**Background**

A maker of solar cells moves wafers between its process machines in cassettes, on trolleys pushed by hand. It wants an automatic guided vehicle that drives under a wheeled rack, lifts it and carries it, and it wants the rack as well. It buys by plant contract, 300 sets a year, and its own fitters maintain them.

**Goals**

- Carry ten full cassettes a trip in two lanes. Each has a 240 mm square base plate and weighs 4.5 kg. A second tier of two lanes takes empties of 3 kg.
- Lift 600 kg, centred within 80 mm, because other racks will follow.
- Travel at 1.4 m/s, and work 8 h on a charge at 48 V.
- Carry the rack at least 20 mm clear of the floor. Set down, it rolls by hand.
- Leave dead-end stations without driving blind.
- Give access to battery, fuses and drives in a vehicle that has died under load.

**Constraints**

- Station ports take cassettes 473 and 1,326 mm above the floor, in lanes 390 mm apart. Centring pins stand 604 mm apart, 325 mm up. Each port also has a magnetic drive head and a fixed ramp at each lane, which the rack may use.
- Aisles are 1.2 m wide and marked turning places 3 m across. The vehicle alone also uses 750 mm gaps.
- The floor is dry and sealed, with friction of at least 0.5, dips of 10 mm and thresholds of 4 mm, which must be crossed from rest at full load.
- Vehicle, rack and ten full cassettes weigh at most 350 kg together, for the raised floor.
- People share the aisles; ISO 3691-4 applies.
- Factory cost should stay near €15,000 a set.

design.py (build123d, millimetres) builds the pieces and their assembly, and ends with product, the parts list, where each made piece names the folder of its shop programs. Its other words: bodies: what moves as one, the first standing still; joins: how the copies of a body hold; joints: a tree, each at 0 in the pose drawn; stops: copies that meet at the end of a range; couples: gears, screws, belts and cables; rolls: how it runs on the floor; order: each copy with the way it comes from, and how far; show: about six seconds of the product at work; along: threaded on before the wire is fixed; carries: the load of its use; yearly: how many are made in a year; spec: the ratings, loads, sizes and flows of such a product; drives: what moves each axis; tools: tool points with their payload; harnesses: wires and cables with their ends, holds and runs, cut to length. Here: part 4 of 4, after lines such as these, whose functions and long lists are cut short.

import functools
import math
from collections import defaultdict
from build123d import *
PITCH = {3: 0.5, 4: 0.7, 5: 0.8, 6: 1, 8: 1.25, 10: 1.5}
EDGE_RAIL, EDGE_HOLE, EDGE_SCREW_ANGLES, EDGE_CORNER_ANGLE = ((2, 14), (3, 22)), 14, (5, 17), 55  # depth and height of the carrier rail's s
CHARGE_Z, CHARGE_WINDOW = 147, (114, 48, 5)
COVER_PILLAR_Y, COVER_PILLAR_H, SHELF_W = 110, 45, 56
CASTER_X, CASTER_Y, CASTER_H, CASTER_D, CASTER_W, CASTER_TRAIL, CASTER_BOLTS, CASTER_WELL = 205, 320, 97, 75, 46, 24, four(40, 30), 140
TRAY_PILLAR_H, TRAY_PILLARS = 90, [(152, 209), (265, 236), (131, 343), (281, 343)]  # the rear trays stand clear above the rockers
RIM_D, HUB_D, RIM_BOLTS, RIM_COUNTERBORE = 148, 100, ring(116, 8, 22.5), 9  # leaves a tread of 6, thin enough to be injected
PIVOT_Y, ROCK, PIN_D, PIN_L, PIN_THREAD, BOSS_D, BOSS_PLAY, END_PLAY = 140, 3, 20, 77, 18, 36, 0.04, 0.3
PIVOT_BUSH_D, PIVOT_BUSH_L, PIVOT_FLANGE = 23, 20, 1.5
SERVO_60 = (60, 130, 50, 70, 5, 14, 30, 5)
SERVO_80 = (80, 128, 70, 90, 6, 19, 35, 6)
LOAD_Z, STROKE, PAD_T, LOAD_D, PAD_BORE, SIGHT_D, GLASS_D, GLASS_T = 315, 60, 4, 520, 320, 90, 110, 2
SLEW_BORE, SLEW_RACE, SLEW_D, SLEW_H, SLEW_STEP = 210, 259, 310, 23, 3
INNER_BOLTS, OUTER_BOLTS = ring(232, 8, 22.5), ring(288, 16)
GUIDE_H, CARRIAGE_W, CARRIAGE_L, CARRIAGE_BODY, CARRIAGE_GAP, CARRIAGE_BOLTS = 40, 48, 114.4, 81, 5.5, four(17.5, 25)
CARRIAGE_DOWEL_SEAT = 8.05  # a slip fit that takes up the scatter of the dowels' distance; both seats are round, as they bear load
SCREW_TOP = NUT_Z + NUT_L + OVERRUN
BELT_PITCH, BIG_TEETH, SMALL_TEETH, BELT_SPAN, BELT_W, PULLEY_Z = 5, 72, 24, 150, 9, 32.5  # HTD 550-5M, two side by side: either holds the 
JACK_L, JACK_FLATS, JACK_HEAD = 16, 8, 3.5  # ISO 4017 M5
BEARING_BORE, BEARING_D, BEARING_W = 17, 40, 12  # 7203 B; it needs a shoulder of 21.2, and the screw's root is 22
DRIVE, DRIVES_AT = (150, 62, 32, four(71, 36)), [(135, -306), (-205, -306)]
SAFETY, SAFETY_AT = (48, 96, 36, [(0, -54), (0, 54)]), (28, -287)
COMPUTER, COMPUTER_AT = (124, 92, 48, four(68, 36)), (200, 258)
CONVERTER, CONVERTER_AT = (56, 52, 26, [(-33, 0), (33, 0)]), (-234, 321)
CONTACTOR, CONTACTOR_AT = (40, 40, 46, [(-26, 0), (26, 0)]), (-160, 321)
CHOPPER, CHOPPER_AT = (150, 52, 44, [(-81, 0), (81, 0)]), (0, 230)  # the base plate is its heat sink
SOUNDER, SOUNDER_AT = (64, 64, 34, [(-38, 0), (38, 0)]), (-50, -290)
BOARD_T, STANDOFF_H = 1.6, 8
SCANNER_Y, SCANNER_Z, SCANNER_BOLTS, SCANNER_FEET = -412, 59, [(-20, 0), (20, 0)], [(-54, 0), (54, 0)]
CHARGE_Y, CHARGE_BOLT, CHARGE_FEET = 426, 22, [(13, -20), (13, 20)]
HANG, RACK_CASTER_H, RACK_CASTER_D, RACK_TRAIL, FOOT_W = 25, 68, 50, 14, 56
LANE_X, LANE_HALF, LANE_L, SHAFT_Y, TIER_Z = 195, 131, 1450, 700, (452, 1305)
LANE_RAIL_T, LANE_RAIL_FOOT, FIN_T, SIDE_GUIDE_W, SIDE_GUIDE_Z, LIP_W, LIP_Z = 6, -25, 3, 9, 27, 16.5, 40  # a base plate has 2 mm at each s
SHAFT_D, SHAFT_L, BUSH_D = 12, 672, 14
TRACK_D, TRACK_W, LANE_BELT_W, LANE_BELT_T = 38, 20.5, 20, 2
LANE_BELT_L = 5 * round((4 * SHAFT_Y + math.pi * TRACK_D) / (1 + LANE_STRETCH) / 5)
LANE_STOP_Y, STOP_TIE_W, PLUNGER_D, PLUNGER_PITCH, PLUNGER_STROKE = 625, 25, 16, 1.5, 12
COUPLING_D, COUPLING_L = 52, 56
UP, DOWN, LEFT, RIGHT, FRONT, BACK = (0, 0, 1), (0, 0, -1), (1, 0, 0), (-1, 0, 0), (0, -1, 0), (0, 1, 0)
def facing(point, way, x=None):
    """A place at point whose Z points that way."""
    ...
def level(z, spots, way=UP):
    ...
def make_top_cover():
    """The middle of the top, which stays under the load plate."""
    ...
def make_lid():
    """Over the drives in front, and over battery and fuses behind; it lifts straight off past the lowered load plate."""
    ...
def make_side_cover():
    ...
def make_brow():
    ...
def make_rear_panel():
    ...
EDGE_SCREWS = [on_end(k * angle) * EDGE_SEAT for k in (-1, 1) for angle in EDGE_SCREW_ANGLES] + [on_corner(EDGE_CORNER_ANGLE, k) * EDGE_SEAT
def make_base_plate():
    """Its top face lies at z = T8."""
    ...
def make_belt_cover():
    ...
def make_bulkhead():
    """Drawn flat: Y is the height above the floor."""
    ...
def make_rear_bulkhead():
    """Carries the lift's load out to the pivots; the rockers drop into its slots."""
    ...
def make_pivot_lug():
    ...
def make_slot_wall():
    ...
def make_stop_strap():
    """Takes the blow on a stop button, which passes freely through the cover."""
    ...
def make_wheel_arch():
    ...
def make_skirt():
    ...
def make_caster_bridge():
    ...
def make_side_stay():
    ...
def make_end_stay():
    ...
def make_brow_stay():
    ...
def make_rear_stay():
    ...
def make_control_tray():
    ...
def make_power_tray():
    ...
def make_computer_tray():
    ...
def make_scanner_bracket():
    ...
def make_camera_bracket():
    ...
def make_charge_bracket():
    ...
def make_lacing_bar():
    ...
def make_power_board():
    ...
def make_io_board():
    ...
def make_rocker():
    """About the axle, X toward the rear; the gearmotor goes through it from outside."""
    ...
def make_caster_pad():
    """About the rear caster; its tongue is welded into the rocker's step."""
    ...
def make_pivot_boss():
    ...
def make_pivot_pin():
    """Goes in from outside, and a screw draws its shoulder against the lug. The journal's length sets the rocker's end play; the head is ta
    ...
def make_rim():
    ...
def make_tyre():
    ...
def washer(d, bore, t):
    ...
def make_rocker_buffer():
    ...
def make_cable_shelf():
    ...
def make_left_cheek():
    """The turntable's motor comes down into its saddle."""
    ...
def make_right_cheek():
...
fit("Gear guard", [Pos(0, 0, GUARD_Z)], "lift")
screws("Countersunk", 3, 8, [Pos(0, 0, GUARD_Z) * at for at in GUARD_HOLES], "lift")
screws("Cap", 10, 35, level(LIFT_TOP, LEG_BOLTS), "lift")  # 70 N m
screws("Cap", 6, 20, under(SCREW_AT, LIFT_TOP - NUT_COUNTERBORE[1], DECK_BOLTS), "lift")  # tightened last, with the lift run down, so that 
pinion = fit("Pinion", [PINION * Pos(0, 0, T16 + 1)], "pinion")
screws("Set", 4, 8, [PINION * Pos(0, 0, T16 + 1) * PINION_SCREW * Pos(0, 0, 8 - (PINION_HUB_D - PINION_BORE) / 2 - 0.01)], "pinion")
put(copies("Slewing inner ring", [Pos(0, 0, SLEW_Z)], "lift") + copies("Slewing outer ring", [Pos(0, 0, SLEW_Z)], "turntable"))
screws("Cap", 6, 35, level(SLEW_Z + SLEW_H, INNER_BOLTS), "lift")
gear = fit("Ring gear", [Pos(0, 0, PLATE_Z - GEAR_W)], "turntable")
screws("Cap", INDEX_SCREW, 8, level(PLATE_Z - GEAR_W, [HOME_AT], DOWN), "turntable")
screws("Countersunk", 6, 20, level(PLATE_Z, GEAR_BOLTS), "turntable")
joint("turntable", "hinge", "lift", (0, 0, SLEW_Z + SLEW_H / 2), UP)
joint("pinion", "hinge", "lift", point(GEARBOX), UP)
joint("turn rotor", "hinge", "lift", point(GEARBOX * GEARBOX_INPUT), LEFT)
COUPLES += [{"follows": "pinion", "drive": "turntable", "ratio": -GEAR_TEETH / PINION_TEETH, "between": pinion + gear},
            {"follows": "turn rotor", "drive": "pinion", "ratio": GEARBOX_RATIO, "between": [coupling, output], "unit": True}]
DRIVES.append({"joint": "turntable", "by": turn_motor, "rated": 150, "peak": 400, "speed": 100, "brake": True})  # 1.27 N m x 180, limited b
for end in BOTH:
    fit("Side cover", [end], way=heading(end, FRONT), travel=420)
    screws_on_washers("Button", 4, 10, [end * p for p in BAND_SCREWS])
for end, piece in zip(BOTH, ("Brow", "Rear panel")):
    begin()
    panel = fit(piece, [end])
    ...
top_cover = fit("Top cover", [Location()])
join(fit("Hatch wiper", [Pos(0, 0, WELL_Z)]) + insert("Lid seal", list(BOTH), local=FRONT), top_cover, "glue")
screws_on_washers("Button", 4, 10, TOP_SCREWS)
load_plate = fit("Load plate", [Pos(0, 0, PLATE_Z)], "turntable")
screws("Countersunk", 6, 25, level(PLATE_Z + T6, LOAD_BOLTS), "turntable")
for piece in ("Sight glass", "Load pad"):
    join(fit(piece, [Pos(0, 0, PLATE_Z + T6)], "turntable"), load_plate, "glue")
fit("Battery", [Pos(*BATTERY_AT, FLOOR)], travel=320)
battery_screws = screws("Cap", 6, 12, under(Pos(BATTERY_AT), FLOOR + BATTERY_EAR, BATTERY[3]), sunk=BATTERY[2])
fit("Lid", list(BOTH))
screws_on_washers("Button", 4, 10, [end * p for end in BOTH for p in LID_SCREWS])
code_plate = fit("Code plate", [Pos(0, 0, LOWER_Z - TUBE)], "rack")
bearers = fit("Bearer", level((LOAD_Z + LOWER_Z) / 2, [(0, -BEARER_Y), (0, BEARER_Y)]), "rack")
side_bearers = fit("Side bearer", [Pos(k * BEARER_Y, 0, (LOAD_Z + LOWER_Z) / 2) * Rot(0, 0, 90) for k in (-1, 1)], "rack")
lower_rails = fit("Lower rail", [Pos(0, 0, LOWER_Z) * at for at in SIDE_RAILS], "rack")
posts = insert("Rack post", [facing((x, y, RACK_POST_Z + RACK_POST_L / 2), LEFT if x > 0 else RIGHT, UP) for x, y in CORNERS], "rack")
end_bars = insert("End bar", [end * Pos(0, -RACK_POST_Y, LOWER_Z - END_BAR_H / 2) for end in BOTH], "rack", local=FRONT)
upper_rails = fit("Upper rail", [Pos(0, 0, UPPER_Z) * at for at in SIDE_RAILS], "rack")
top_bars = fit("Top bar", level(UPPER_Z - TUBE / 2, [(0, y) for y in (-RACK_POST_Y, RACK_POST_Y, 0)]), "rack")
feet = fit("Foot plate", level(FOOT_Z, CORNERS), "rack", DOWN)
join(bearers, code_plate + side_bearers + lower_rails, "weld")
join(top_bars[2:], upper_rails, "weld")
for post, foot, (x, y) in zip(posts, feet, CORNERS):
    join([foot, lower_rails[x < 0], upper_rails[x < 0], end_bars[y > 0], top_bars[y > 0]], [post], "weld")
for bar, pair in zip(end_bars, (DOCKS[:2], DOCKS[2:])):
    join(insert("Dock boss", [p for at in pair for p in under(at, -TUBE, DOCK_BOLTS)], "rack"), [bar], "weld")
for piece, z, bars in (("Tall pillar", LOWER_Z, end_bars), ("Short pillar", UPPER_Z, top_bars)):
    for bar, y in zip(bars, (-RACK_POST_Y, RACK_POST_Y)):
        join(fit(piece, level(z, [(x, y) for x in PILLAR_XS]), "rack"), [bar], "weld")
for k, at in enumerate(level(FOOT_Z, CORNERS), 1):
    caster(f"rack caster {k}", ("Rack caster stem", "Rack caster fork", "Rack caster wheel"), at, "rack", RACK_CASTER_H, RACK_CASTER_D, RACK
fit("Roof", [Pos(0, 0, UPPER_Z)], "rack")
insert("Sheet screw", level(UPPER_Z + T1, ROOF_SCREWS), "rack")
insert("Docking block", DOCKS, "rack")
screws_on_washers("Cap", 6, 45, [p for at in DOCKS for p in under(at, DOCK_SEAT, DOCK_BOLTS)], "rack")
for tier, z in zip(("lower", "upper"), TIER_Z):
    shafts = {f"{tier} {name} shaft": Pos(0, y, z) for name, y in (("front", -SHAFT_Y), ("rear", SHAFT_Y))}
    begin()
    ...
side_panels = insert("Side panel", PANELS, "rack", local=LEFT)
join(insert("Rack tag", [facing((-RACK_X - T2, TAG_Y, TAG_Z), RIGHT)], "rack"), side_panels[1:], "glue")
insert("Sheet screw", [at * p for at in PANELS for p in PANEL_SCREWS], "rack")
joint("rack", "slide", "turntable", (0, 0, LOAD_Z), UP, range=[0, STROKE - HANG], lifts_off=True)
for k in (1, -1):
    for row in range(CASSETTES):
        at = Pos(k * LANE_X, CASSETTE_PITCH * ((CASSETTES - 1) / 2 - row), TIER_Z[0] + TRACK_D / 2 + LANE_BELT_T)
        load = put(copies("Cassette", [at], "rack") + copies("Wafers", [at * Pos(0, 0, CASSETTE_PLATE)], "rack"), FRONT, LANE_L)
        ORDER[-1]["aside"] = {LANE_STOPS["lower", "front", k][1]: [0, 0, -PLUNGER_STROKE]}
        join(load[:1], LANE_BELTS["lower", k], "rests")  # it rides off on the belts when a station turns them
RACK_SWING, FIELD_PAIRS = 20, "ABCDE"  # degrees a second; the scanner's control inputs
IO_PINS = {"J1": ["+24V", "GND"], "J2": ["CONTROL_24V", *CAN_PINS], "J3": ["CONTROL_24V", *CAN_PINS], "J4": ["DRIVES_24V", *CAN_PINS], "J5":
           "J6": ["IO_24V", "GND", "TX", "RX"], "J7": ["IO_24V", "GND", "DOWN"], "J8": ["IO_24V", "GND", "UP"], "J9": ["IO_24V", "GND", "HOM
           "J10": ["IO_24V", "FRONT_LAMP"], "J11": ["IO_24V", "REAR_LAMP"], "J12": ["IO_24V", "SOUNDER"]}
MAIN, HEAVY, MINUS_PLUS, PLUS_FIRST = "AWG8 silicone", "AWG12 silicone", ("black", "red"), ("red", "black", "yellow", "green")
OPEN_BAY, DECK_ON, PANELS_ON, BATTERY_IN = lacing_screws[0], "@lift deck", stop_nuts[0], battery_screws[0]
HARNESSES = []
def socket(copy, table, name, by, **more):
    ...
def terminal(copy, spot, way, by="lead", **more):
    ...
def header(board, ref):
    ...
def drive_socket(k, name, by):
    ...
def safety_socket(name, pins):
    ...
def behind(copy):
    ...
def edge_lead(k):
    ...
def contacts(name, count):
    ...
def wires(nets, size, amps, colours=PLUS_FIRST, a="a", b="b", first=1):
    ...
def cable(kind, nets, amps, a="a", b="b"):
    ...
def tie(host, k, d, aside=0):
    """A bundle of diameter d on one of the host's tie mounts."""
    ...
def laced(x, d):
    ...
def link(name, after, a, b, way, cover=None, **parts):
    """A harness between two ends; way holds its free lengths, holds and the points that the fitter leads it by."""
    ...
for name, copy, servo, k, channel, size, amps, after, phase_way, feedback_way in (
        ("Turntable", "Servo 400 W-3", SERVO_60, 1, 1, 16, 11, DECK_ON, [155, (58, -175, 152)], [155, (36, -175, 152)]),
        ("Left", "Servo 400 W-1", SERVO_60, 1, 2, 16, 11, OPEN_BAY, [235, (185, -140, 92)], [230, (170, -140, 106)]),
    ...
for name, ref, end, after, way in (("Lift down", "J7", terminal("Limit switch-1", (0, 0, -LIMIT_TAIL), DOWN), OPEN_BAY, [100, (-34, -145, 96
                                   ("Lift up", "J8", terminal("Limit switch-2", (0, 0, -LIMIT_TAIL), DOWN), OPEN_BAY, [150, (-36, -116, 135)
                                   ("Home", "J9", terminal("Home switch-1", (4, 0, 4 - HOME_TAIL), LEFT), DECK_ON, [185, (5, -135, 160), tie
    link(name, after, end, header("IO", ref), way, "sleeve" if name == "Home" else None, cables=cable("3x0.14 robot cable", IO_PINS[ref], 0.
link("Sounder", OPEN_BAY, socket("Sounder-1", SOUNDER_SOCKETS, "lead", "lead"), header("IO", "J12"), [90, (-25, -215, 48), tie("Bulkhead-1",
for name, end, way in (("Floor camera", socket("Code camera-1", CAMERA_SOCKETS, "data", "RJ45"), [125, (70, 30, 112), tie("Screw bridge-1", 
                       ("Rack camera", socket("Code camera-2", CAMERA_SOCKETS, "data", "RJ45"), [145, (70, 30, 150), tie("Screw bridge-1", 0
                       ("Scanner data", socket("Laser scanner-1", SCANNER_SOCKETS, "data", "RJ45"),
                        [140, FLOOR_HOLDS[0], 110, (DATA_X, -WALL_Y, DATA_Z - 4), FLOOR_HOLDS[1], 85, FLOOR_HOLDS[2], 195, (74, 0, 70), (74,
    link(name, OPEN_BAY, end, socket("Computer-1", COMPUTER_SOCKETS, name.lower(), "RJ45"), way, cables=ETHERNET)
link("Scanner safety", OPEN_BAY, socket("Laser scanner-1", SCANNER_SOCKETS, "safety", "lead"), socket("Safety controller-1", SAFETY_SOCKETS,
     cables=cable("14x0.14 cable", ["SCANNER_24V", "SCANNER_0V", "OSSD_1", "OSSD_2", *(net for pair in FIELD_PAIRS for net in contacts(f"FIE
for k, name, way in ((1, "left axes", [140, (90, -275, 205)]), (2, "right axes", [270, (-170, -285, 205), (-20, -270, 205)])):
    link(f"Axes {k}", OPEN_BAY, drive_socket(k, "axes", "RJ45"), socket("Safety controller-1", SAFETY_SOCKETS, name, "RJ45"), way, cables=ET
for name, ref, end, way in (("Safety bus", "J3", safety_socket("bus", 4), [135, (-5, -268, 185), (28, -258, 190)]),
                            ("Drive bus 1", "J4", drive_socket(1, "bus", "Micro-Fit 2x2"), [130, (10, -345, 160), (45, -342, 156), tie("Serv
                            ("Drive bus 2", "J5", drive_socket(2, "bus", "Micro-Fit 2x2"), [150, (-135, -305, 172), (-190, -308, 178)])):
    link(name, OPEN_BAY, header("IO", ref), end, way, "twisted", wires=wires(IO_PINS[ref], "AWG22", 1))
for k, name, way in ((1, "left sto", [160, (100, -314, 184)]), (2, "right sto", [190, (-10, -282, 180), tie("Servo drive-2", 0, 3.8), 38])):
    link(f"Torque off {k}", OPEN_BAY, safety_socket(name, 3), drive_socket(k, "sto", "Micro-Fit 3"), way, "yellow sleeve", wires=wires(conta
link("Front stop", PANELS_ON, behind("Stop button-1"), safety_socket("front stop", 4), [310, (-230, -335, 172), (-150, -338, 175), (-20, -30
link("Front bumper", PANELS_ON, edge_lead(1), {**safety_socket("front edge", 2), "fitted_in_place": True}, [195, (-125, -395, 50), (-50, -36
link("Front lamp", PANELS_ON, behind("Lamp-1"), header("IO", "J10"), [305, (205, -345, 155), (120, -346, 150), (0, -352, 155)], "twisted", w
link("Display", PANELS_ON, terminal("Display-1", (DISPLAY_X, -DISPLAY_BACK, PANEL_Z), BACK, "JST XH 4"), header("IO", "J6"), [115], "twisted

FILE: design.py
# Rear bay
BUMPER_PLUG = {"by": "JST SM 2", "at": (137, 392, 90), "row": LEFT}
link("Rear bumper", PANELS_ON, edge_lead(2), {**BUMPER_PLUG, "out": DOWN, "mates": "Signal trunk.edge"}, [65], "twisted", wires=wires(contacts("REAR_EDGE", 2), "AWG22", 0.01))
link("Charging", BATTERY_IN, socket("Battery-1", BATTERY_SOCKETS, "charge", "XT60"), terminal("Charging contacts-1", (7, 0, CHARGE_WINDOW[1] / 2 - 2), UP, "ferrule", pitch=14, row=list(LEFT)),
     [63], wires=wires(["GND", "CHARGE"], HEAVY, 20, MINUS_PLUS))
link("Battery data", BATTERY_IN, socket("Battery-1", BATTERY_SOCKETS, "data", "Micro-Fit 3"), socket("Computer-1", COMPUTER_SOCKETS, "battery", "Micro-Fit 3"), [60], "twisted",
     wires=wires(["BMS_A", "BMS_0V", "BMS_B"], "AWG24", 0.05))
link("Contactor", OPEN_BAY, header("Power", "J2"), socket("Contactor-1", CONTACTOR_SOCKETS, "poles", "ferrule", pitch=12), [98], wires=wires(["BUS", "BAT"], MAIN, 36, ("orange", "red")))
link("Converter", OPEN_BAY, header("Power", "J5"), socket("Converter-1", CONVERTER_SOCKETS, "input", "pluggable 3.81 2"), [145, (-185, 238, 176), (-220, 275, 188)], "twisted", wires=wires(["AUX", "GND"], "AWG18", 2.7))
link("Brake chopper", OPEN_BAY, socket("Brake chopper-1", CHOPPER_SOCKETS, "lead", "lead"), header("Power", "J6"), [245, (-95, 222, 160), (-165, 212, 196)], "sleeve", wires=wires(["GND", "DUMP"], HEAVY, 2, MINUS_PLUS))
HARNESSES.append({
    "name": "Battery", "after": BATTERY_IN,
    "ends": {"pack": socket("Battery-1", BATTERY_SOCKETS, "output", "XT90"), "board": header("Power", "J1"),
             **{name: terminal("Main switch-1", (0, k * 8, -BUTTON_DEPTH), DOWN, "ferrule") for name, k in (("in", -1), ("out", 1))}},
    "runs": [["pack", 95, "board"], ["pack", 120, (-140, 360, 200), "in"], ["board", 215, (-185, 310, 228), (-160, 360, 195), "out"]],
    "wires": [["GND", "pack.1", "board.1", f"{MAIN} black", 39], ["PACK", "pack.2", "in.1", f"{MAIN} red", 39], ["BAT", "out.1", "board.2", f"{MAIN} red", 39]]})

# The two trunks, on opposite shelves
TRUNK = ["rear", 111, "t1", 111, "t2", 111, "front"]
HARNESSES.append({
    "name": "Power trunk", "after": PANELS_ON,
    "ends": {"fuse1": header("Power", "J3"), "fuse2": header("Power", "J4"), "drive1": drive_socket(1, "supply", "XT60"), "drive2": drive_socket(2, "supply", "XT60"),
             "converter": socket("Converter-1", CONVERTER_SOCKETS, "output", "pluggable 3.81 2"), "io": header("IO", "J1"), "precharge": header("Power", "J7"),
             "coil": socket("Contactor-1", CONTACTOR_SOCKETS, "coil", "Micro-Fit 4"), "safety": safety_socket("relays", 6), "lamp": behind("Lamp-2"), "driver": header("IO", "J11")},
    "holds": {**{name: tie("Cable shelf-2", k, 13.6) for k, name in enumerate(TRUNK[::2])}, "y1": {"at": (-250, 285, 210), "along": BACK}, "y2": laced(-165, 10.4), "y3": laced(-35, 9.2), "t3": laced(10, 9.2)},
    "runs": [{"via": [*TRUNK], "cover": "braid"},
             ["fuse1", 95, "rear"], ["fuse2", 90, "rear"], ["precharge", 155, (-200, 208, 205), "rear"], ["y1", 125, (-250, 225, 225), "rear"], ["converter", 70, "y1"], ["coil", 135, (-200, 338, 210), "y1"], ["lamp", 115, "y1"],
             ["front", 165, "drive2"], {"via": ["front", 130, "y2", 135, "y3"], "cover": "ties"}, ["y2", 115, (-132, -250, 210), "io"], ["y2", 125, (-132, -258, 212), "driver"], ["y3", 95, "safety"], ["y3", 46, "t3", 135, "drive1"]],
    "wires": [*wires(["GND", "DRIVE1"], HEAVY, 20, MINUS_PLUS, "fuse1", "drive1"), *wires(["GND", "DRIVE2"], HEAVY, 16, MINUS_PLUS, "fuse2", "drive2"),
              *wires(IO_PINS["J1"], "AWG18", 5, a="converter", b="io"), *wires(contacts("COIL", 2) + contacts("MIRROR", 2), "AWG22", 0.2, a="coil", b="safety"),
              *wires(["PRE_COIL", "AUX"], "AWG22", 0.01, a="precharge", b="safety", first=5), *wires(IO_PINS["J11"], "AWG22", 0.02, a="driver", b="lamp")]})
HARNESSES.append({
    "name": "Signal trunk", "after": PANELS_ON,
    "ends": {"computer": socket("Computer-1", COMPUTER_SOCKETS, "bus", "Micro-Fit 2x2"), "io": header("IO", "J2"), "stop": behind("Stop button-2"), "stop_in": safety_socket("rear stop", 4),
             "reset": behind("Reset button-1"), "edge": {**BUMPER_PLUG, "out": UP, "mates": "Rear bumper.b"}, "inputs": safety_socket("rear inputs", 4)},
    "holds": {**{name: tie("Cable shelf-1", k, 9.2) for k, name in enumerate(TRUNK[::-2])}, "y1": {"at": (248, 280, 205), "along": BACK}, "y2": laced(85, 9.2)},
    "runs": [{"via": [*TRUNK, 210, (205, -222, 213), "y2"], "cover": "grey braid"},
             ["computer", 125, "rear"], ["y1", 120, (250, 222, 222), "rear"], ["stop", 90, "y1"], ["reset", 195, (140, 360, 175), (190, 338, 192), "y1"], ["edge", 225, (135, 378, 135), (150, 356, 170), (190, 345, 185), "y1"],
             ["y2", 160, (20, -256, 200), "io"], ["y2", 110, (55, -262, 212), "stop_in"], ["y2", 130, (55, -275, 218), "inputs"]],
    "wires": [*wires(contacts("REAR_STOP", 4), "AWG22", 0.05, a="stop", b="stop_in"), *wires(contacts("RESET", 2), "AWG22", 0.05, a="reset", b="inputs"),
              *wires(contacts("REAR_EDGE", 2), "AWG22", 0.01, a="edge", b="inputs", first=3)],
    "cables": cable("4x0.34 screened cable", IO_PINS["J2"], 1.4, "io", "computer")})


# ---------------------------------------------------------------- list of pieces

def made(build, material, finish, **more):
    return build, {"folder": build.__name__.removeprefix("make_"), "material": material, "finish": finish, **more}


def bought(build, name, finish, material, grams, *threads, **more):
    return build, {"bought": name, "finish": finish, "material": material, "grams": grams, **({"threads": sum(threads, [])} if threads else {}), **more}


def thread(d, length, places, male=False, pitch=None):
    return [{"male": male, "d": d, "pitch": pitch or PITCH[d], "from": point(at), "to": point(at, (0, 0, -length))} for at in places]


def hex_spacer(d, flats, height, stud, finish, material, grams):
    return bought(functools.partial(make_standoff, d, flats, height, stud), f"hexagon spacer M{d}x{height}, male and female", finish, material, grams,
                  thread(d, stud, [Location()], True), thread(d, 2 * d, [Pos(0, 0, height)]))


S235, S355, DC01, C45 = "mild steel S235", "structural steel S355", "steel DC01", "steel C45"
AL5052, AL6061, AL6063, POM = "aluminium 5052-H32", "aluminium 6061-T6", "aluminium 6063-T6", "acetal (POM)"
BLACK_PAINT, WHITE_PAINT, BLACK, ORANGE, WHITE, ZINC, BLACKENED = "#17181a paint", "#e4e7df paint", "#141517 plastic", "#f0401a plastic", "#ececea plastic", "zinc steel", "blackened steel"
SERVO_400 = "servo motor 60 mm 48 V 400 W 1.27 N m 3000 rpm with brake and encoder"
SERVO_750 = "servo motor 80 mm 48 V 750 W 2.39 N m 3000 rpm with brake and absolute encoder"
HUB_REDUCER = "planetary wheel hub reducer 16:1 with sealed angular-contact bearings, mounting flange and 60 mm motor adapter"
GEARBOX_NAME = "right-angle planetary gearbox 62 mm 30:1"
BALL_SCREW, GUIDE, BEARING = "ball screw SFU2505 with machined ends and wipers", f"linear roller guide RGH25HA on a rail of 180, carriage ordered with two {CARRIAGE_DOWEL_SEAT} H7 pin holes", "angular-contact ball bearing 7203 B 2RS"
SLEWING = "four-point slewing ball bearing 210 x 310 x 26, sealed"
CASTER, RACK_CASTER = "heavy-duty swivel castor 75 x 46, plate 100 x 85, 500 kg", "swivel castor 50 mm, stem M10, 60 kg"
SAFETY_EDGE = "safety edge 36 x 17 on a bent carrier rail, sealed ends, 24 V, 8k2 end resistor"
PLUNGER = "stainless spring indexing plunger M16x1.5, pin 10, stroke 12"
FULL_CASSETTE = "process cassette with 182 mm wafers"
BARREL = thread(22, 14, [Location()], True, 1)
part = functools.partial

PIECES = {
    "Top cover": made(make_top_cover, "ABS", BLACK),
    "Lid": made(make_lid, "ABS", BLACK),
    "Side cover": made(make_side_cover, "ABS", ORANGE),
    "Brow": made(make_brow, "ABS", BLACK),
    "Rear panel": made(make_rear_panel, "ABS", BLACK),
    "Base plate": made(make_base_plate, S355, BLACK_PAINT),
    "Bulkhead": made(make_bulkhead, S355, BLACK_PAINT),
    "Rear bulkhead": made(make_rear_bulkhead, S355, BLACK_PAINT),
    "Pivot lug": made(make_pivot_lug, S355, BLACK_PAINT),
    "Slot wall": made(make_slot_wall, S235, BLACK_PAINT),
    "Stop strap": made(make_stop_strap, S235, BLACK_PAINT),
    "Belt cover": made(make_belt_cover, DC01, ZINC),
    "Wheel arch": made(make_wheel_arch, S235, BLACK_PAINT),
    "Skirt": made(make_skirt, S235, BLACK_PAINT),
    "Caster bridge": made(make_caster_bridge, S235, BLACK_PAINT),
    "Side stay": made(make_side_stay, S235, BLACK_PAINT),
    "End stay": made(make_end_stay, S235, BLACK_PAINT),
    "Brow stay": made(make_brow_stay, S235, BLACK_PAINT),
    "Rear stay": made(make_rear_stay, S235, BLACK_PAINT),
    "Control tray": made(make_control_tray, AL6061, "aluminium"),
    "Power tray": made(make_power_tray, AL6061, "aluminium"),
    "Computer tray": made(make_computer_tray, AL6061, "aluminium"),
    "Scanner bracket": made(make_scanner_bracket, S235, ZINC),
    "Camera bracket": made(make_camera_bracket, S235, ZINC),
    "Charge bracket": made(make_charge_bracket, S235, ZINC),
    "Lacing bar": made(make_lacing_bar, S235, ZINC),
    "Power board": made(make_power_board, "FR4", "green plastic"),
    "IO board": made(make_io_board, "FR4", "green plastic"),
    "Rocker": made(make_rocker, S355, BLACK_PAINT),
    "Caster pad": made(make_caster_pad, S355, BLACK_PAINT),
    "Pivot boss": made(make_pivot_boss, S355, BLACK_PAINT),
    "Rim": made(make_rim, S235, BLACKENED),
    "Tyre": made(make_tyre, "TPU", "black rubber"),  # polyurethane of 92 Shore A, moulded onto the phosphated and primed rim
    "Pivot pin": made(make_pivot_pin, "alloy steel 42CrMo4", BLACKENED),
    "Rocker buffer": made(make_rocker_buffer, "rubber NR", "black rubber"),
    "Cable shelf": made(make_cable_shelf, AL6061, "aluminium"),
    "Left cheek": made(make_left_cheek, S355, BLACKENED),
    "Right cheek": made(make_right_cheek, S355, BLACKENED),
    "Tie beam": made(make_tie_beam, AL6061, "aluminium"),
    "Screw bridge": made(make_screw_bridge, AL6061, "aluminium"),
    "Motor plate": made(make_motor_plate, S235, ZINC),
    "Bearing cap": made(make_bearing_cap, S235, ZINC),
    "Nut tube": made(make_nut_tube, C45, BLACKENED),
    "Lift leg": made(make_lift_leg, S235, ZINC),
    "Limit flag": made(make_limit_flag, S235, ZINC),
    "Lift rest": made(make_lift_rest, S235, BLACK_PAINT),
    "End stop": made(make_end_stop, S355, ZINC),
    "Lift plate": made(make_lift_plate, S235, BLACKENED),
    "Ring gear": made(make_ring_gear, C45, BLACKENED),
    "Pinion": made(make_pinion, "alloy steel 42CrMo4", BLACKENED),
    "Gear guard": made(make_gear_guard, AL5052, "black anodised aluminium"),
    "Load plate": made(make_load_plate, AL6061, BLACK_PAINT),
    "Sight glass": made(make_sight_glass, "PC", "clear"),
    "Load pad": made(make_load_pad, "rubber NBR", "black rubber"),
    "Rack post": made(make_rack_post, S235, WHITE_PAINT),
    "Lower rail": made(make_lower_rail, S235, WHITE_PAINT),
    "Upper rail": made(make_upper_rail, S235, WHITE_PAINT),
    "End bar": made(make_end_bar, S235, WHITE_PAINT),
    "Top bar": made(make_top_bar, S235, WHITE_PAINT),
    "Bearer": made(make_bearer, S235, WHITE_PAINT),
    "Side bearer": made(make_side_bearer, S235, WHITE_PAINT),
    "Code plate": made(make_code_plate, DC01, WHITE_PAINT),
    "Foot plate": made(make_foot_plate, S235, WHITE_PAINT),
    "Tall pillar": made(make_tall_pillar, S235, WHITE_PAINT),
    "Short pillar": made(make_short_pillar, S235, WHITE_PAINT),
    "Dock boss": made(make_dock_boss, S235, WHITE_PAINT),
    "Roof": made(make_roof, AL5052, WHITE_PAINT),
    "Side panel": made(make_side_panel, AL5052, WHITE_PAINT),
    "Docking block": made(make_docking_block, POM, "#62655c plastic"),
    "Lane rail": made(make_lane_rail, AL6063, WHITE_PAINT),
    "Lane tie": made(make_lane_tie, AL6061, "aluminium"),
    "Stop tie": made(make_stop_tie, AL6061, "aluminium"),
    "Lane bed": made(make_lane_bed, POM, WHITE),
    "Lane shaft": made(make_lane_shaft, "stainless steel 303", "stainless steel"),
    "Lane pulley": made(make_lane_pulley, AL6061, "black anodised aluminium"),
    "Lane roller": made(make_lane_roller, "PVC", WHITE),
    "Servo 400 W": bought(part(make_servo, SERVO_60), SERVO_400, BLACK_PAINT, "aluminium", 1350),
    "Rotor 400 W": bought(part(make_rotor, SERVO_60), SERVO_400, "steel", "steel", 350),
    "Servo 750 W": bought(part(make_servo, SERVO_80), SERVO_750, BLACK_PAINT, "aluminium", 2400),
    "Rotor 750 W": bought(part(make_rotor, SERVO_80), SERVO_750, "steel", "steel", 700),
    "Reducer housing": bought(make_reducer_housing, HUB_REDUCER, BLACKENED, "steel", 2250, thread(5, 14, REDUCER_THREADS)),
    "Reducer hub": bought(make_reducer_hub, HUB_REDUCER, BLACKENED, "steel", 1400, thread(5, HUB_FLANGE - 10, level(HUB_FLANGE, RIM_BOLTS))),
    "Reducer sun": bought(make_reducer_sun, HUB_REDUCER, "steel", "steel", 200),
    "Pivot bush": bought(part(make_flanged_bush, PIN_D, PIVOT_BUSH_D, PIVOT_BUSH_L, 30, PIVOT_FLANGE), "flanged PTFE-lined plain bush 20 x 23 x 21.5", "bronze", "bronze", 20),
    "Guide rail": bought(make_guide_rail, GUIDE, "steel", "steel", 550),
    "Carriage": bought(make_carriage, GUIDE, "steel", "steel", 750, thread(6, 8, level(GUIDE_H, CARRIAGE_BOLTS))),
    "Ball screw": bought(make_ball_screw, BALL_SCREW, "steel", "steel", 650, thread(BEARING_BORE, JOURNAL_Z - PULLEY_Z - PULLEY_W + 2, [Pos(0, 0, JOURNAL_Z + 2)], True, 1),
                         thread(8, 16, [Pos(0, 0, SCREW_TOP)])),
    "Ball nut": bought(make_ball_nut, BALL_SCREW, "steel", "steel", 400),
    "Bearing outer ring": bought(part(make_bearing_ring, 26.1, BEARING_D), BEARING, "steel", "steel", 42),
    "Bearing inner ring": bought(part(make_bearing_ring, BEARING_BORE, 26), BEARING, "steel", "steel", 23),
    "Lock nut": bought(part(make_nut, BEARING_BORE, 24, LOCK_NUT_H), "self-locking shaft nut M17x1", BLACKENED, "steel", 25, thread(BEARING_BORE, LOCK_NUT_H, [Pos(0, 0, LOCK_NUT_H)], pitch=1)),
    "Screw pulley": bought(part(make_toothed_pulley, BIG_TEETH, SCREW_END_D, SCREW_KEY, False), "toothed pulley HTD 72-5M, 21 wide", "aluminium", "aluminium", 530,
                           thread(5, 20, [facing((0, -SCREW_END_D / 2 - 20, PULLEY_W / 2), FRONT)])),
    "Motor pulley": bought(part(make_toothed_pulley, SMALL_TEETH, SERVO_80[5], SERVO_80[7], True), "toothed pulley HTD 24-5M, 21 wide, with three flanges", "steel", "steel", 140,
                           thread(5, 8, [facing((0, -SERVO_80[5] / 2 - 8, PULLEY_W / 2), FRONT)])),
    "Toothed belt": bought(part(make_belt, tip_radius(BIG_TEETH), tip_radius(SMALL_TEETH), BELT_SPAN, BELT_W, 1.7), "toothed belt HTD 550-5M-9", "black rubber", "rubber", 21),
    "Slewing inner ring": bought(make_slewing_inner, SLEWING, "steel", "steel", 3100),
    "Slewing outer ring": bought(make_slewing_outer, SLEWING, "steel", "steel", 3700, thread(6, 16, level(SLEW_STEP + SLEW_H, OUTER_BOLTS))),
    "Gearbox housing": bought(make_gearbox_housing, GEARBOX_NAME, "aluminium", "aluminium", 1500, thread(5, 11, GEARBOX_THREADS)),
    "Gearbox output": bought(make_gearbox_output, GEARBOX_NAME, "steel", "steel", 500),
    "Gearbox input": bought(make_gearbox_input, GEARBOX_NAME, "steel", "steel", 100),
    "Caster plate": bought(make_caster_plate, CASTER, ZINC, "steel", 350),
    "Caster fork": bought(part(make_caster_fork, CASTER_H, CASTER_D, CASTER_W, CASTER_TRAIL, 34, 5.5, 12), CASTER, ZINC, "steel", 400),
    "Caster wheel": bought(part(make_caster_wheel, CASTER_D, CASTER_W, 12), CASTER, BLACK, "PA6", 280),
    "Rack caster stem": bought(make_caster_stem, RACK_CASTER, BLACKENED, "steel", 70, thread(10, 15, [Pos(0, 0, 15)], True)),
    "Rack caster fork": bought(part(make_caster_fork, RACK_CASTER_H, RACK_CASTER_D, 26, RACK_TRAIL, 23, 4, 8), RACK_CASTER, BLACKENED, "steel", 110),
    "Rack caster wheel": bought(part(make_caster_wheel, RACK_CASTER_D, 26, 8), RACK_CASTER, BLACK, "PA6", 55),
    "Battery": bought(make_battery, "LiFePO4 battery pack 48 V 30 Ah with protection board (BMS, 60 A, 100 A for 10 s), 40 A fuse, thermistors and switched charge port", "#2b4a78 paint", "steel", 15000),
    "Servo drive": bought(part(make_case, DRIVE, DRIVE_SOCKETS, 16), "twin-channel servo drive 48 V 25 A, 63 A peak, CAN, brake and encoder outputs, safe torque off", "#b3261e paint", "aluminium", 450),
    "Safety controller": bought(part(make_case, SAFETY, SAFETY_SOCKETS), "two-channel safety controller 24 V 3 W with speed, direction and position monitoring and relay outputs", "#e8c020 plastic", "PC", 180),
    "Computer": bought(part(make_case, COMPUTER, COMPUTER_SOCKETS, 14, AERIALS), "fanless navigation computer 24 V 25 W with Wi-Fi, gyro and three PoE ports", "#3a3d42 paint", "aluminium", 750,
                       thread(6, 7, level(COMPUTER[2], AERIALS), pitch=0.7)),
    "Aerial": bought(make_aerial, "Wi-Fi stub aerial", BLACK, "ABS", 8, thread(6, 5, [Location()], True, 0.7)),
    "Converter": bought(part(make_case, CONVERTER, CONVERTER_SOCKETS, 7), "DC/DC converter 48 V to 24 V 120 W", "aluminium", "aluminium", 150),
    "Contactor": bought(part(make_case, CONTACTOR, CONTACTOR_SOCKETS), "DC contactor 60 V 50 A, coil 24 V with suppressor, mirror contact", BLACK, "PA6", 130),
    "Brake chopper": bought(part(make_case, CHOPPER, CHOPPER_SOCKETS, 16), "brake chopper (shunt regulator) 57 V with 2 ohm resistor, 2 kJ a stop", "aluminium", "aluminium", 550),
    "Sounder": bought(part(make_case, SOUNDER, SOUNDER_SOCKETS), "voice sounder 24 V 3 W", BLACK, "ABS", 110),
    "Laser scanner": bought(make_scanner, "safety laser scanner 270 degrees, 32 switched field sets, 24 V 4 W", BLACK, "PC", 250, thread(4, 8, level(0, SCANNER_BOLTS, DOWN))),
    "Code camera": bought(make_camera, "code camera with ring lamp, PoE 4 W", "#3a3d42 paint", "aluminium", 140, thread(4, 8, CAMERA_THREADS)),
    "Limit switch": bought(part(make_proximity_switch, LIMIT_NOSE, LIMIT_TAIL), "inductive proximity sensor M8x1 short, 24 V PNP", "stainless steel", "steel", 15, thread(8, LIMIT_NOSE, [Pos(0, 0, LIMIT_NOSE)], True, 1)),
    "Home switch": bought(part(make_proximity_switch, HOME_NOSE, HOME_TAIL), "inductive proximity sensor M8x1 long, angled lead, 24 V PNP", "stainless steel", "steel", 25, thread(8, HOME_NOSE, [Pos(0, 0, HOME_NOSE)], True, 1)),
    "Charging contacts": bought(make_charge_contacts, "two-pole charging contact plate 60 V 30 A", "copper", "PA6", 260, thread(5, 10, [facing((0, k * CHARGE_BOLT, 0), RIGHT) for k in (-1, 1)])),
    "Bumper": bought(make_bumper, SAFETY_EDGE, "black rubber", "rubber EPDM", 210),
    "Bumper rail": bought(make_bumper_rail, SAFETY_EDGE, "aluminium", "aluminium", 190, thread(4, sum(depth for depth, _ in EDGE_RAIL), EDGE_SCREWS)),
    "Hatch wiper": bought(make_hatch_wiper, "self-adhesive EPDM sealing strip 9 x 5", "black rubber", "rubber EPDM", 25),
    "Lid seal": bought(make_lid_seal, "self-adhesive EPDM sponge strip 4 x 3", "black rubber", "foam", 3),
    "Display": bought(make_display, "serial display module 2.4 inch, 24 V 1 W, with adhesive gasket", "#8fb4c8 plastic", "PC", 60),

    "Stop button": bought(part(make_panel_fitting, STOP_HEAD), "emergency stop button 22 mm, two NC contacts, 24 V 2 A", "#8c1410 plastic", "PA6", 35, BARREL),
    "Lamp": bought(part(make_panel_fitting, LAMP_HEAD), "LED signal lamp 22 mm, smoked lens, 24 V 0.5 W", "#241a1e plastic", "PC", 18, BARREL),
    "Reset button": bought(part(make_panel_fitting, RESET_HEAD), "push button 22 mm, 24 V 2 A", "#2050a0 plastic", "PA6", 22, BARREL),
    "Main switch": bought(make_main_switch, "battery isolator switch 60 V 50 A", "#8c1410 plastic", "PA6", 80, thread(22, 10, [Pos(0, 0, 10)], True, 1)),
    "Panel nut": bought(part(washer, PANEL_NUT_D, 22, PANEL_NUT_H), "knurled ring nut M22x1", BLACK, "PA6", 2, thread(22, PANEL_NUT_H, [Pos(0, 0, PANEL_NUT_H)], pitch=1)),
    "Drag strap": bought(make_drag_strap, "conductive rubber earthing strap 20 x 2", "black rubber", "rubber", 5),
    "Grommet": bought(make_grommet, "flanged rubber grommet for a 14 mm hole", "black rubber", "rubber", 1),
    "Tie mount": bought(make_tie_mount, "self-adhesive cable tie mount 19 x 19", WHITE, "PA6", 1),
    "Standoff": hex_spacer(3, 5.5, STANDOFF_H, 4, "brass", "brass", 2),
    "Cover pillar": hex_spacer(4, 7, COVER_PILLAR_H, 6, ZINC, "steel", 15),
    "Tray pillar": hex_spacer(5, 8, TRAY_PILLAR_H, 7, ZINC, "steel", 39),
    "Dowel": bought(make_dowel, "hardened dowel pin ISO 8734 8 m6 x 28", "steel", "steel", 11),
    "Lane bush": bought(part(make_flanged_bush, SHAFT_D, BUSH_D, LANE_RAIL_T, 20, 1), "flanged polymer plain bush 12 x 14 x 7", "#45474a plastic", "PA6", 1),
    "Lane belt": bought(part(make_belt, TRACK_D / 2, TRACK_D / 2, 2 * SHAFT_Y, LANE_BELT_W, LANE_BELT_T), f"endless elastic flat belt 20 x 2 x {LANE_BELT_L}", "#3c4028 plastic", "rubber", 135),
    "Coupling wheel": bought(make_coupling_wheel, "magnetic drive wheel 52 x 56, bore 12", BLACK, "steel", 520, thread(5, 20, [facing((COUPLING_D / 2, 0, 0), LEFT)])),
    "Stop body": bought(make_stop_body, PLUNGER, "stainless steel", "steel", 45, thread(PLUNGER_D, PLUNGER_L, [Pos(0, 0, PLUNGER_L)], True, PLUNGER_PITCH)),
    "Stop pin": bought(make_stop_pin, PLUNGER, "stainless steel", "steel", 65),
    "Rack tag": bought(make_rack_tag, "self-adhesive passive RFID disc tag 40 x 3", "#c4c7be plastic", "ABS", 4),
    "Cassette": bought(make_cassette, FULL_CASSETTE, "#b9bcb4 plastic", "PP", 3000, prop=True),
    "Wafers": bought(make_wafers, FULL_CASSETTE, "#06070d plastic", "glass", 1500, prop=True),
    "Sheet screw": (make_sheet_screw, {"bought": "TAPPING 4.2x9.5", "finish": WHITE_PAINT}),
    "Jack screw": (make_jack_screw, {"bought": f"ISO4017 M5x{JACK_L}"}),
    "Nut M6": (part(make_nut, 6, 10, 5.2), {"bought": "ISO4032 M6"}),
    "Heavy washer M8": bought(part(washer, *HEAVY_WASHER), "hardened heavy washer DIN 6340, 8.4 x 23 x 4", BLACKENED, "steel", 11),
    **{f"Washer M{d}": (part(washer, *size), {"bought": f"ISO7089 M{d}", "finish": BLACKENED}) for d, size in WASHERS.items()},
    **{name: (part(make_screw, *size), {"bought": "{} M{}x{}".format(*size), "finish": BLACKENED}) for name, size in sorted(SCREWS.items())},
}


def placed(piece):
    shape = PIECES[piece][0]()
    return [at * shape for at in PLACES[piece]]


if __name__ == "__main__":
    assembly = Compound(children=[
        *placed("Top cover"),  # Top cover
        *placed("Lid"),  # Lid
        *placed("Side cover"),  # Side cover
        *placed("Brow"),  # Brow
        *placed("Rear panel"),  # Rear panel
        *placed("Base plate"),  # Base plate
        *placed("Bulkhead"),  # Bulkhead
        *placed("Rear bulkhead"),  # Rear bulkhead
        *placed("Pivot lug"),  # Pivot lug
        *placed("Slot wall"),  # Slot wall
        *placed("Stop strap"),  # Stop strap
        *placed("Belt cover"),  # Belt cover
        *placed("Wheel arch"),  # Wheel arch
        *placed("Skirt"),  # Skirt
        *placed("Caster bridge"),  # Caster bridge
        *placed("Side stay"),  # Side stay
        *placed("End stay"),  # End stay
        *placed("Brow stay"),  # Brow stay
        *placed("Rear stay"),  # Rear stay
        *placed("Control tray"),  # Control tray
        *placed("Power tray"),  # Power tray
        *placed("Computer tray"),  # Computer tray
        *placed("Scanner bracket"),  # Scanner bracket
        *placed("Camera bracket"),  # Camera bracket
        *placed("Charge bracket"),  # Charge bracket
        *placed("Lacing bar"),  # Lacing bar
        *placed("Power board"),  # Power board
        *placed("IO board"),  # IO board
        *placed("Rocker"),  # Rocker
        *placed("Caster pad"),  # Caster pad
        *placed("Pivot boss"),  # Pivot boss
        *placed("Rim"),  # Rim
        *placed("Tyre"),  # Tyre
        *placed("Pivot pin"),  # Pivot pin
        *placed("Rocker buffer"),  # Rocker buffer
        *placed("Cable shelf"),  # Cable shelf
        *placed("Left cheek"),  # Left cheek
        *placed("Right cheek"),  # Right cheek
        *placed("Tie beam"),  # Tie beam
        *placed("Screw bridge"),  # Screw bridge
        *placed("Motor plate"),  # Motor plate
        *placed("Bearing cap"),  # Bearing cap
        *placed("Nut tube"),  # Nut tube
        *placed("Lift leg"),  # Lift leg
        *placed("Limit flag"),  # Limit flag
        *placed("Lift rest"),  # Lift rest
        *placed("End stop"),  # End stop
        *placed("Lift plate"),  # Lift plate
        *placed("Ring gear"),  # Ring gear
        *placed("Pinion"),  # Pinion
        *placed("Gear guard"),  # Gear guard
        *placed("Load plate"),  # Load plate
        *placed("Sight glass"),  # Sight glass
        *placed("Load pad"),  # Load pad
        *placed("Rack post"),  # Rack post
        *placed("Lower rail"),  # Lower rail
        *placed("Upper rail"),  # Upper rail
        *placed("End bar"),  # End bar
        *placed("Top bar"),  # Top bar
        *placed("Bearer"),  # Bearer
        *placed("Side bearer"),  # Side bearer
        *placed("Code plate"),  # Code plate
        *placed("Foot plate"),  # Foot plate
        *placed("Tall pillar"),  # Tall pillar
        *placed("Short pillar"),  # Short pillar
        *placed("Dock boss"),  # Dock boss
        *placed("Roof"),  # Roof
        *placed("Side panel"),  # Side panel
        *placed("Docking block"),  # Docking block
        *placed("Lane rail"),  # Lane rail
        *placed("Lane tie"),  # Lane tie
        *placed("Stop tie"),  # Stop tie
        *placed("Lane bed"),  # Lane bed
        *placed("Lane shaft"),  # Lane shaft
        *placed("Lane pulley"),  # Lane pulley
        *placed("Lane roller"),  # Lane roller
        *placed("Servo 400 W"),  # Servo 400 W
        *placed("Rotor 400 W"),  # Rotor 400 W
        *placed("Servo 750 W"),  # Servo 750 W
        *placed("Rotor 750 W"),  # Rotor 750 W
        *placed("Reducer housing"),  # Reducer housing
        *placed("Reducer hub"),  # Reducer hub
        *placed("Reducer sun"),  # Reducer sun
        *placed("Pivot bush"),  # Pivot bush
        *placed("Guide rail"),  # Guide rail
        *placed("Carriage"),  # Carriage
        *placed("Ball screw"),  # Ball screw
        *placed("Ball nut"),  # Ball nut
        *placed("Bearing outer ring"),  # Bearing outer ring
        *placed("Bearing inner ring"),  # Bearing inner ring
        *placed("Lock nut"),  # Lock nut
        *placed("Screw pulley"),  # Screw pulley
        *placed("Motor pulley"),  # Motor pulley
        *placed("Toothed belt"),  # Toothed belt
        *placed("Slewing inner ring"),  # Slewing inner ring
        *placed("Slewing outer ring"),  # Slewing outer ring
        *placed("Gearbox housing"),  # Gearbox housing
        *placed("Gearbox output"),  # Gearbox output
        *placed("Gearbox input"),  # Gearbox input
        *placed("Caster plate"),  # Caster plate
        *placed("Caster fork"),  # Caster fork
        *placed("Caster wheel"),  # Caster wheel
        *placed("Rack caster stem"),  # Rack caster stem
        *placed("Rack caster fork"),  # Rack caster fork
        *placed("Rack caster wheel"),  # Rack caster wheel
        *placed("Battery"),  # Battery
        *placed("Servo drive"),  # Servo drive
        *placed("Safety controller"),  # Safety controller
        *placed("Computer"),  # Computer
        *placed("Aerial"),  # Aerial
        *placed("Converter"),  # Converter
        *placed("Contactor"),  # Contactor
        *placed("Brake chopper"),  # Brake chopper
        *placed("Sounder"),  # Sounder
        *placed("Laser scanner"),  # Laser scanner
        *placed("Code camera"),  # Code camera
        *placed("Limit switch"),  # Limit switch
        *placed("Home switch"),  # Home switch
        *placed("Charging contacts"),  # Charging contacts
        *placed("Bumper"),  # Bumper
        *placed("Bumper rail"),  # Bumper rail
        *placed("Hatch wiper"),  # Hatch wiper
        *placed("Lid seal"),  # Lid seal
        *placed("Display"),  # Display
        *placed("Stop button"),  # Stop button
        *placed("Lamp"),  # Lamp
        *placed("Reset button"),  # Reset button
        *placed("Main switch"),  # Main switch
        *placed("Panel nut"),  # Panel nut
        *placed("Drag strap"),  # Drag strap
        *placed("Grommet"),  # Grommet
        *placed("Tie mount"),  # Tie mount
        *placed("Standoff"),  # Standoff
        *placed("Cover pillar"),  # Cover pillar
        *placed("Tray pillar"),  # Tray pillar
        *placed("Dowel"),  # Dowel
        *placed("Lane bush"),  # Lane bush
        *placed("Lane belt"),  # Lane belt
        *placed("Coupling wheel"),  # Coupling wheel
        *placed("Stop body"),  # Stop body
        *placed("Stop pin"),  # Stop pin
        *placed("Rack tag"),  # Rack tag
        *placed("Cassette"),  # Cassette
        *placed("Wafers"),  # Wafers
        *placed("Sheet screw"),  # Sheet screw
        *placed("Jack screw"),  # Jack screw
        *placed("Nut M6"),  # Nut M6
        *placed("Heavy washer M8"),  # Heavy washer M8
        *placed("Washer M4"),  # Washer M4
        *placed("Washer M6"),  # Washer M6
        *placed("Button screw M4x10"),  # Button screw M4x10
        *placed("Button screw M4x12"),  # Button screw M4x12
        *placed("Button screw M4x8"),  # Button screw M4x8
        *placed("Button screw M5x8"),  # Button screw M5x8
        *placed("Button screw M6x20"),  # Button screw M6x20
        *placed("Cap screw M10x35"),  # Cap screw M10x35
        *placed("Cap screw M3x6"),  # Cap screw M3x6
        *placed("Cap screw M4x8"),  # Cap screw M4x8
        *placed("Cap screw M5x10"),  # Cap screw M5x10
        *placed("Cap screw M5x16"),  # Cap screw M5x16
        *placed("Cap screw M5x20"),  # Cap screw M5x20
        *placed("Cap screw M5x45"),  # Cap screw M5x45
        *placed("Cap screw M6x12"),  # Cap screw M6x12
        *placed("Cap screw M6x16"),  # Cap screw M6x16
        *placed("Cap screw M6x20"),  # Cap screw M6x20
        *placed("Cap screw M6x25"),  # Cap screw M6x25
        *placed("Cap screw M6x35"),  # Cap screw M6x35
        *placed("Cap screw M6x45"),  # Cap screw M6x45
        *placed("Cap screw M8x12"),  # Cap screw M8x12
        *placed("Cap screw M8x20"),  # Cap screw M8x20
        *placed("Countersunk screw M3x8"),  # Countersunk screw M3x8
        *placed("Countersunk screw M5x10"),  # Countersunk screw M5x10
        *placed("Countersunk screw M6x20"),  # Countersunk screw M6x20
        *placed("Countersunk screw M6x25"),  # Countersunk screw M6x25
        *placed("Countersunk screw M6x35"),  # Countersunk screw M6x35
        *placed("Countersunk screw M8x20"),  # Countersunk screw M8x20
        *placed("Set screw M4x8"),  # Set screw M4x8
        *placed("Set screw M5x12"),  # Set screw M5x12
        *placed("Set screw M5x6"),  # Set screw M5x6
    ])

product = {
    "name": "Latent lifting AGV with wafer cassette rack",
    "yearly": 300,
    "pieces": {name: entry for name, (_, entry) in PIECES.items()},
    "bodies": BODIES,
    "joins": JOINS,
    "joints": JOINTS,
    "stops": STOPS,
    "couples": COUPLES,
    "drives": DRIVES,
    "tools": [{"on": "Load pad-1", "at": [0, 0, LOAD_Z], "payload_kg": 600}],
    "rolls": {"along": FRONT, "wheels": [["left wheel", "Tyre-1"], ["right wheel", "Tyre-2"], *([f"caster {k} wheel", f"Caster wheel-{k}"] for k in range(1, 5))]},
    "carries": [{"on": ["Load pad-1"], "newtons": 5900}],
    "harnesses": HARNESSES,
    "order": ORDER,
    "show": [{"move": {"roll": 600}, "seconds": 2.2},
             {"move": {"turntable": 90}, "seconds": 90 / RACK_SWING, "steady": True},
             {"move": {"lift": -HANG}, "seconds": 1.3},
             {"move": {"lift": -STROKE, "rack": STROKE - HANG}, "seconds": 1.8}],
    "spec": {"grams": 280000, "volts": 48, "run_hours": 8},  # mass estimated: vehicle 145 kg, rack 90, cassettes 45
}
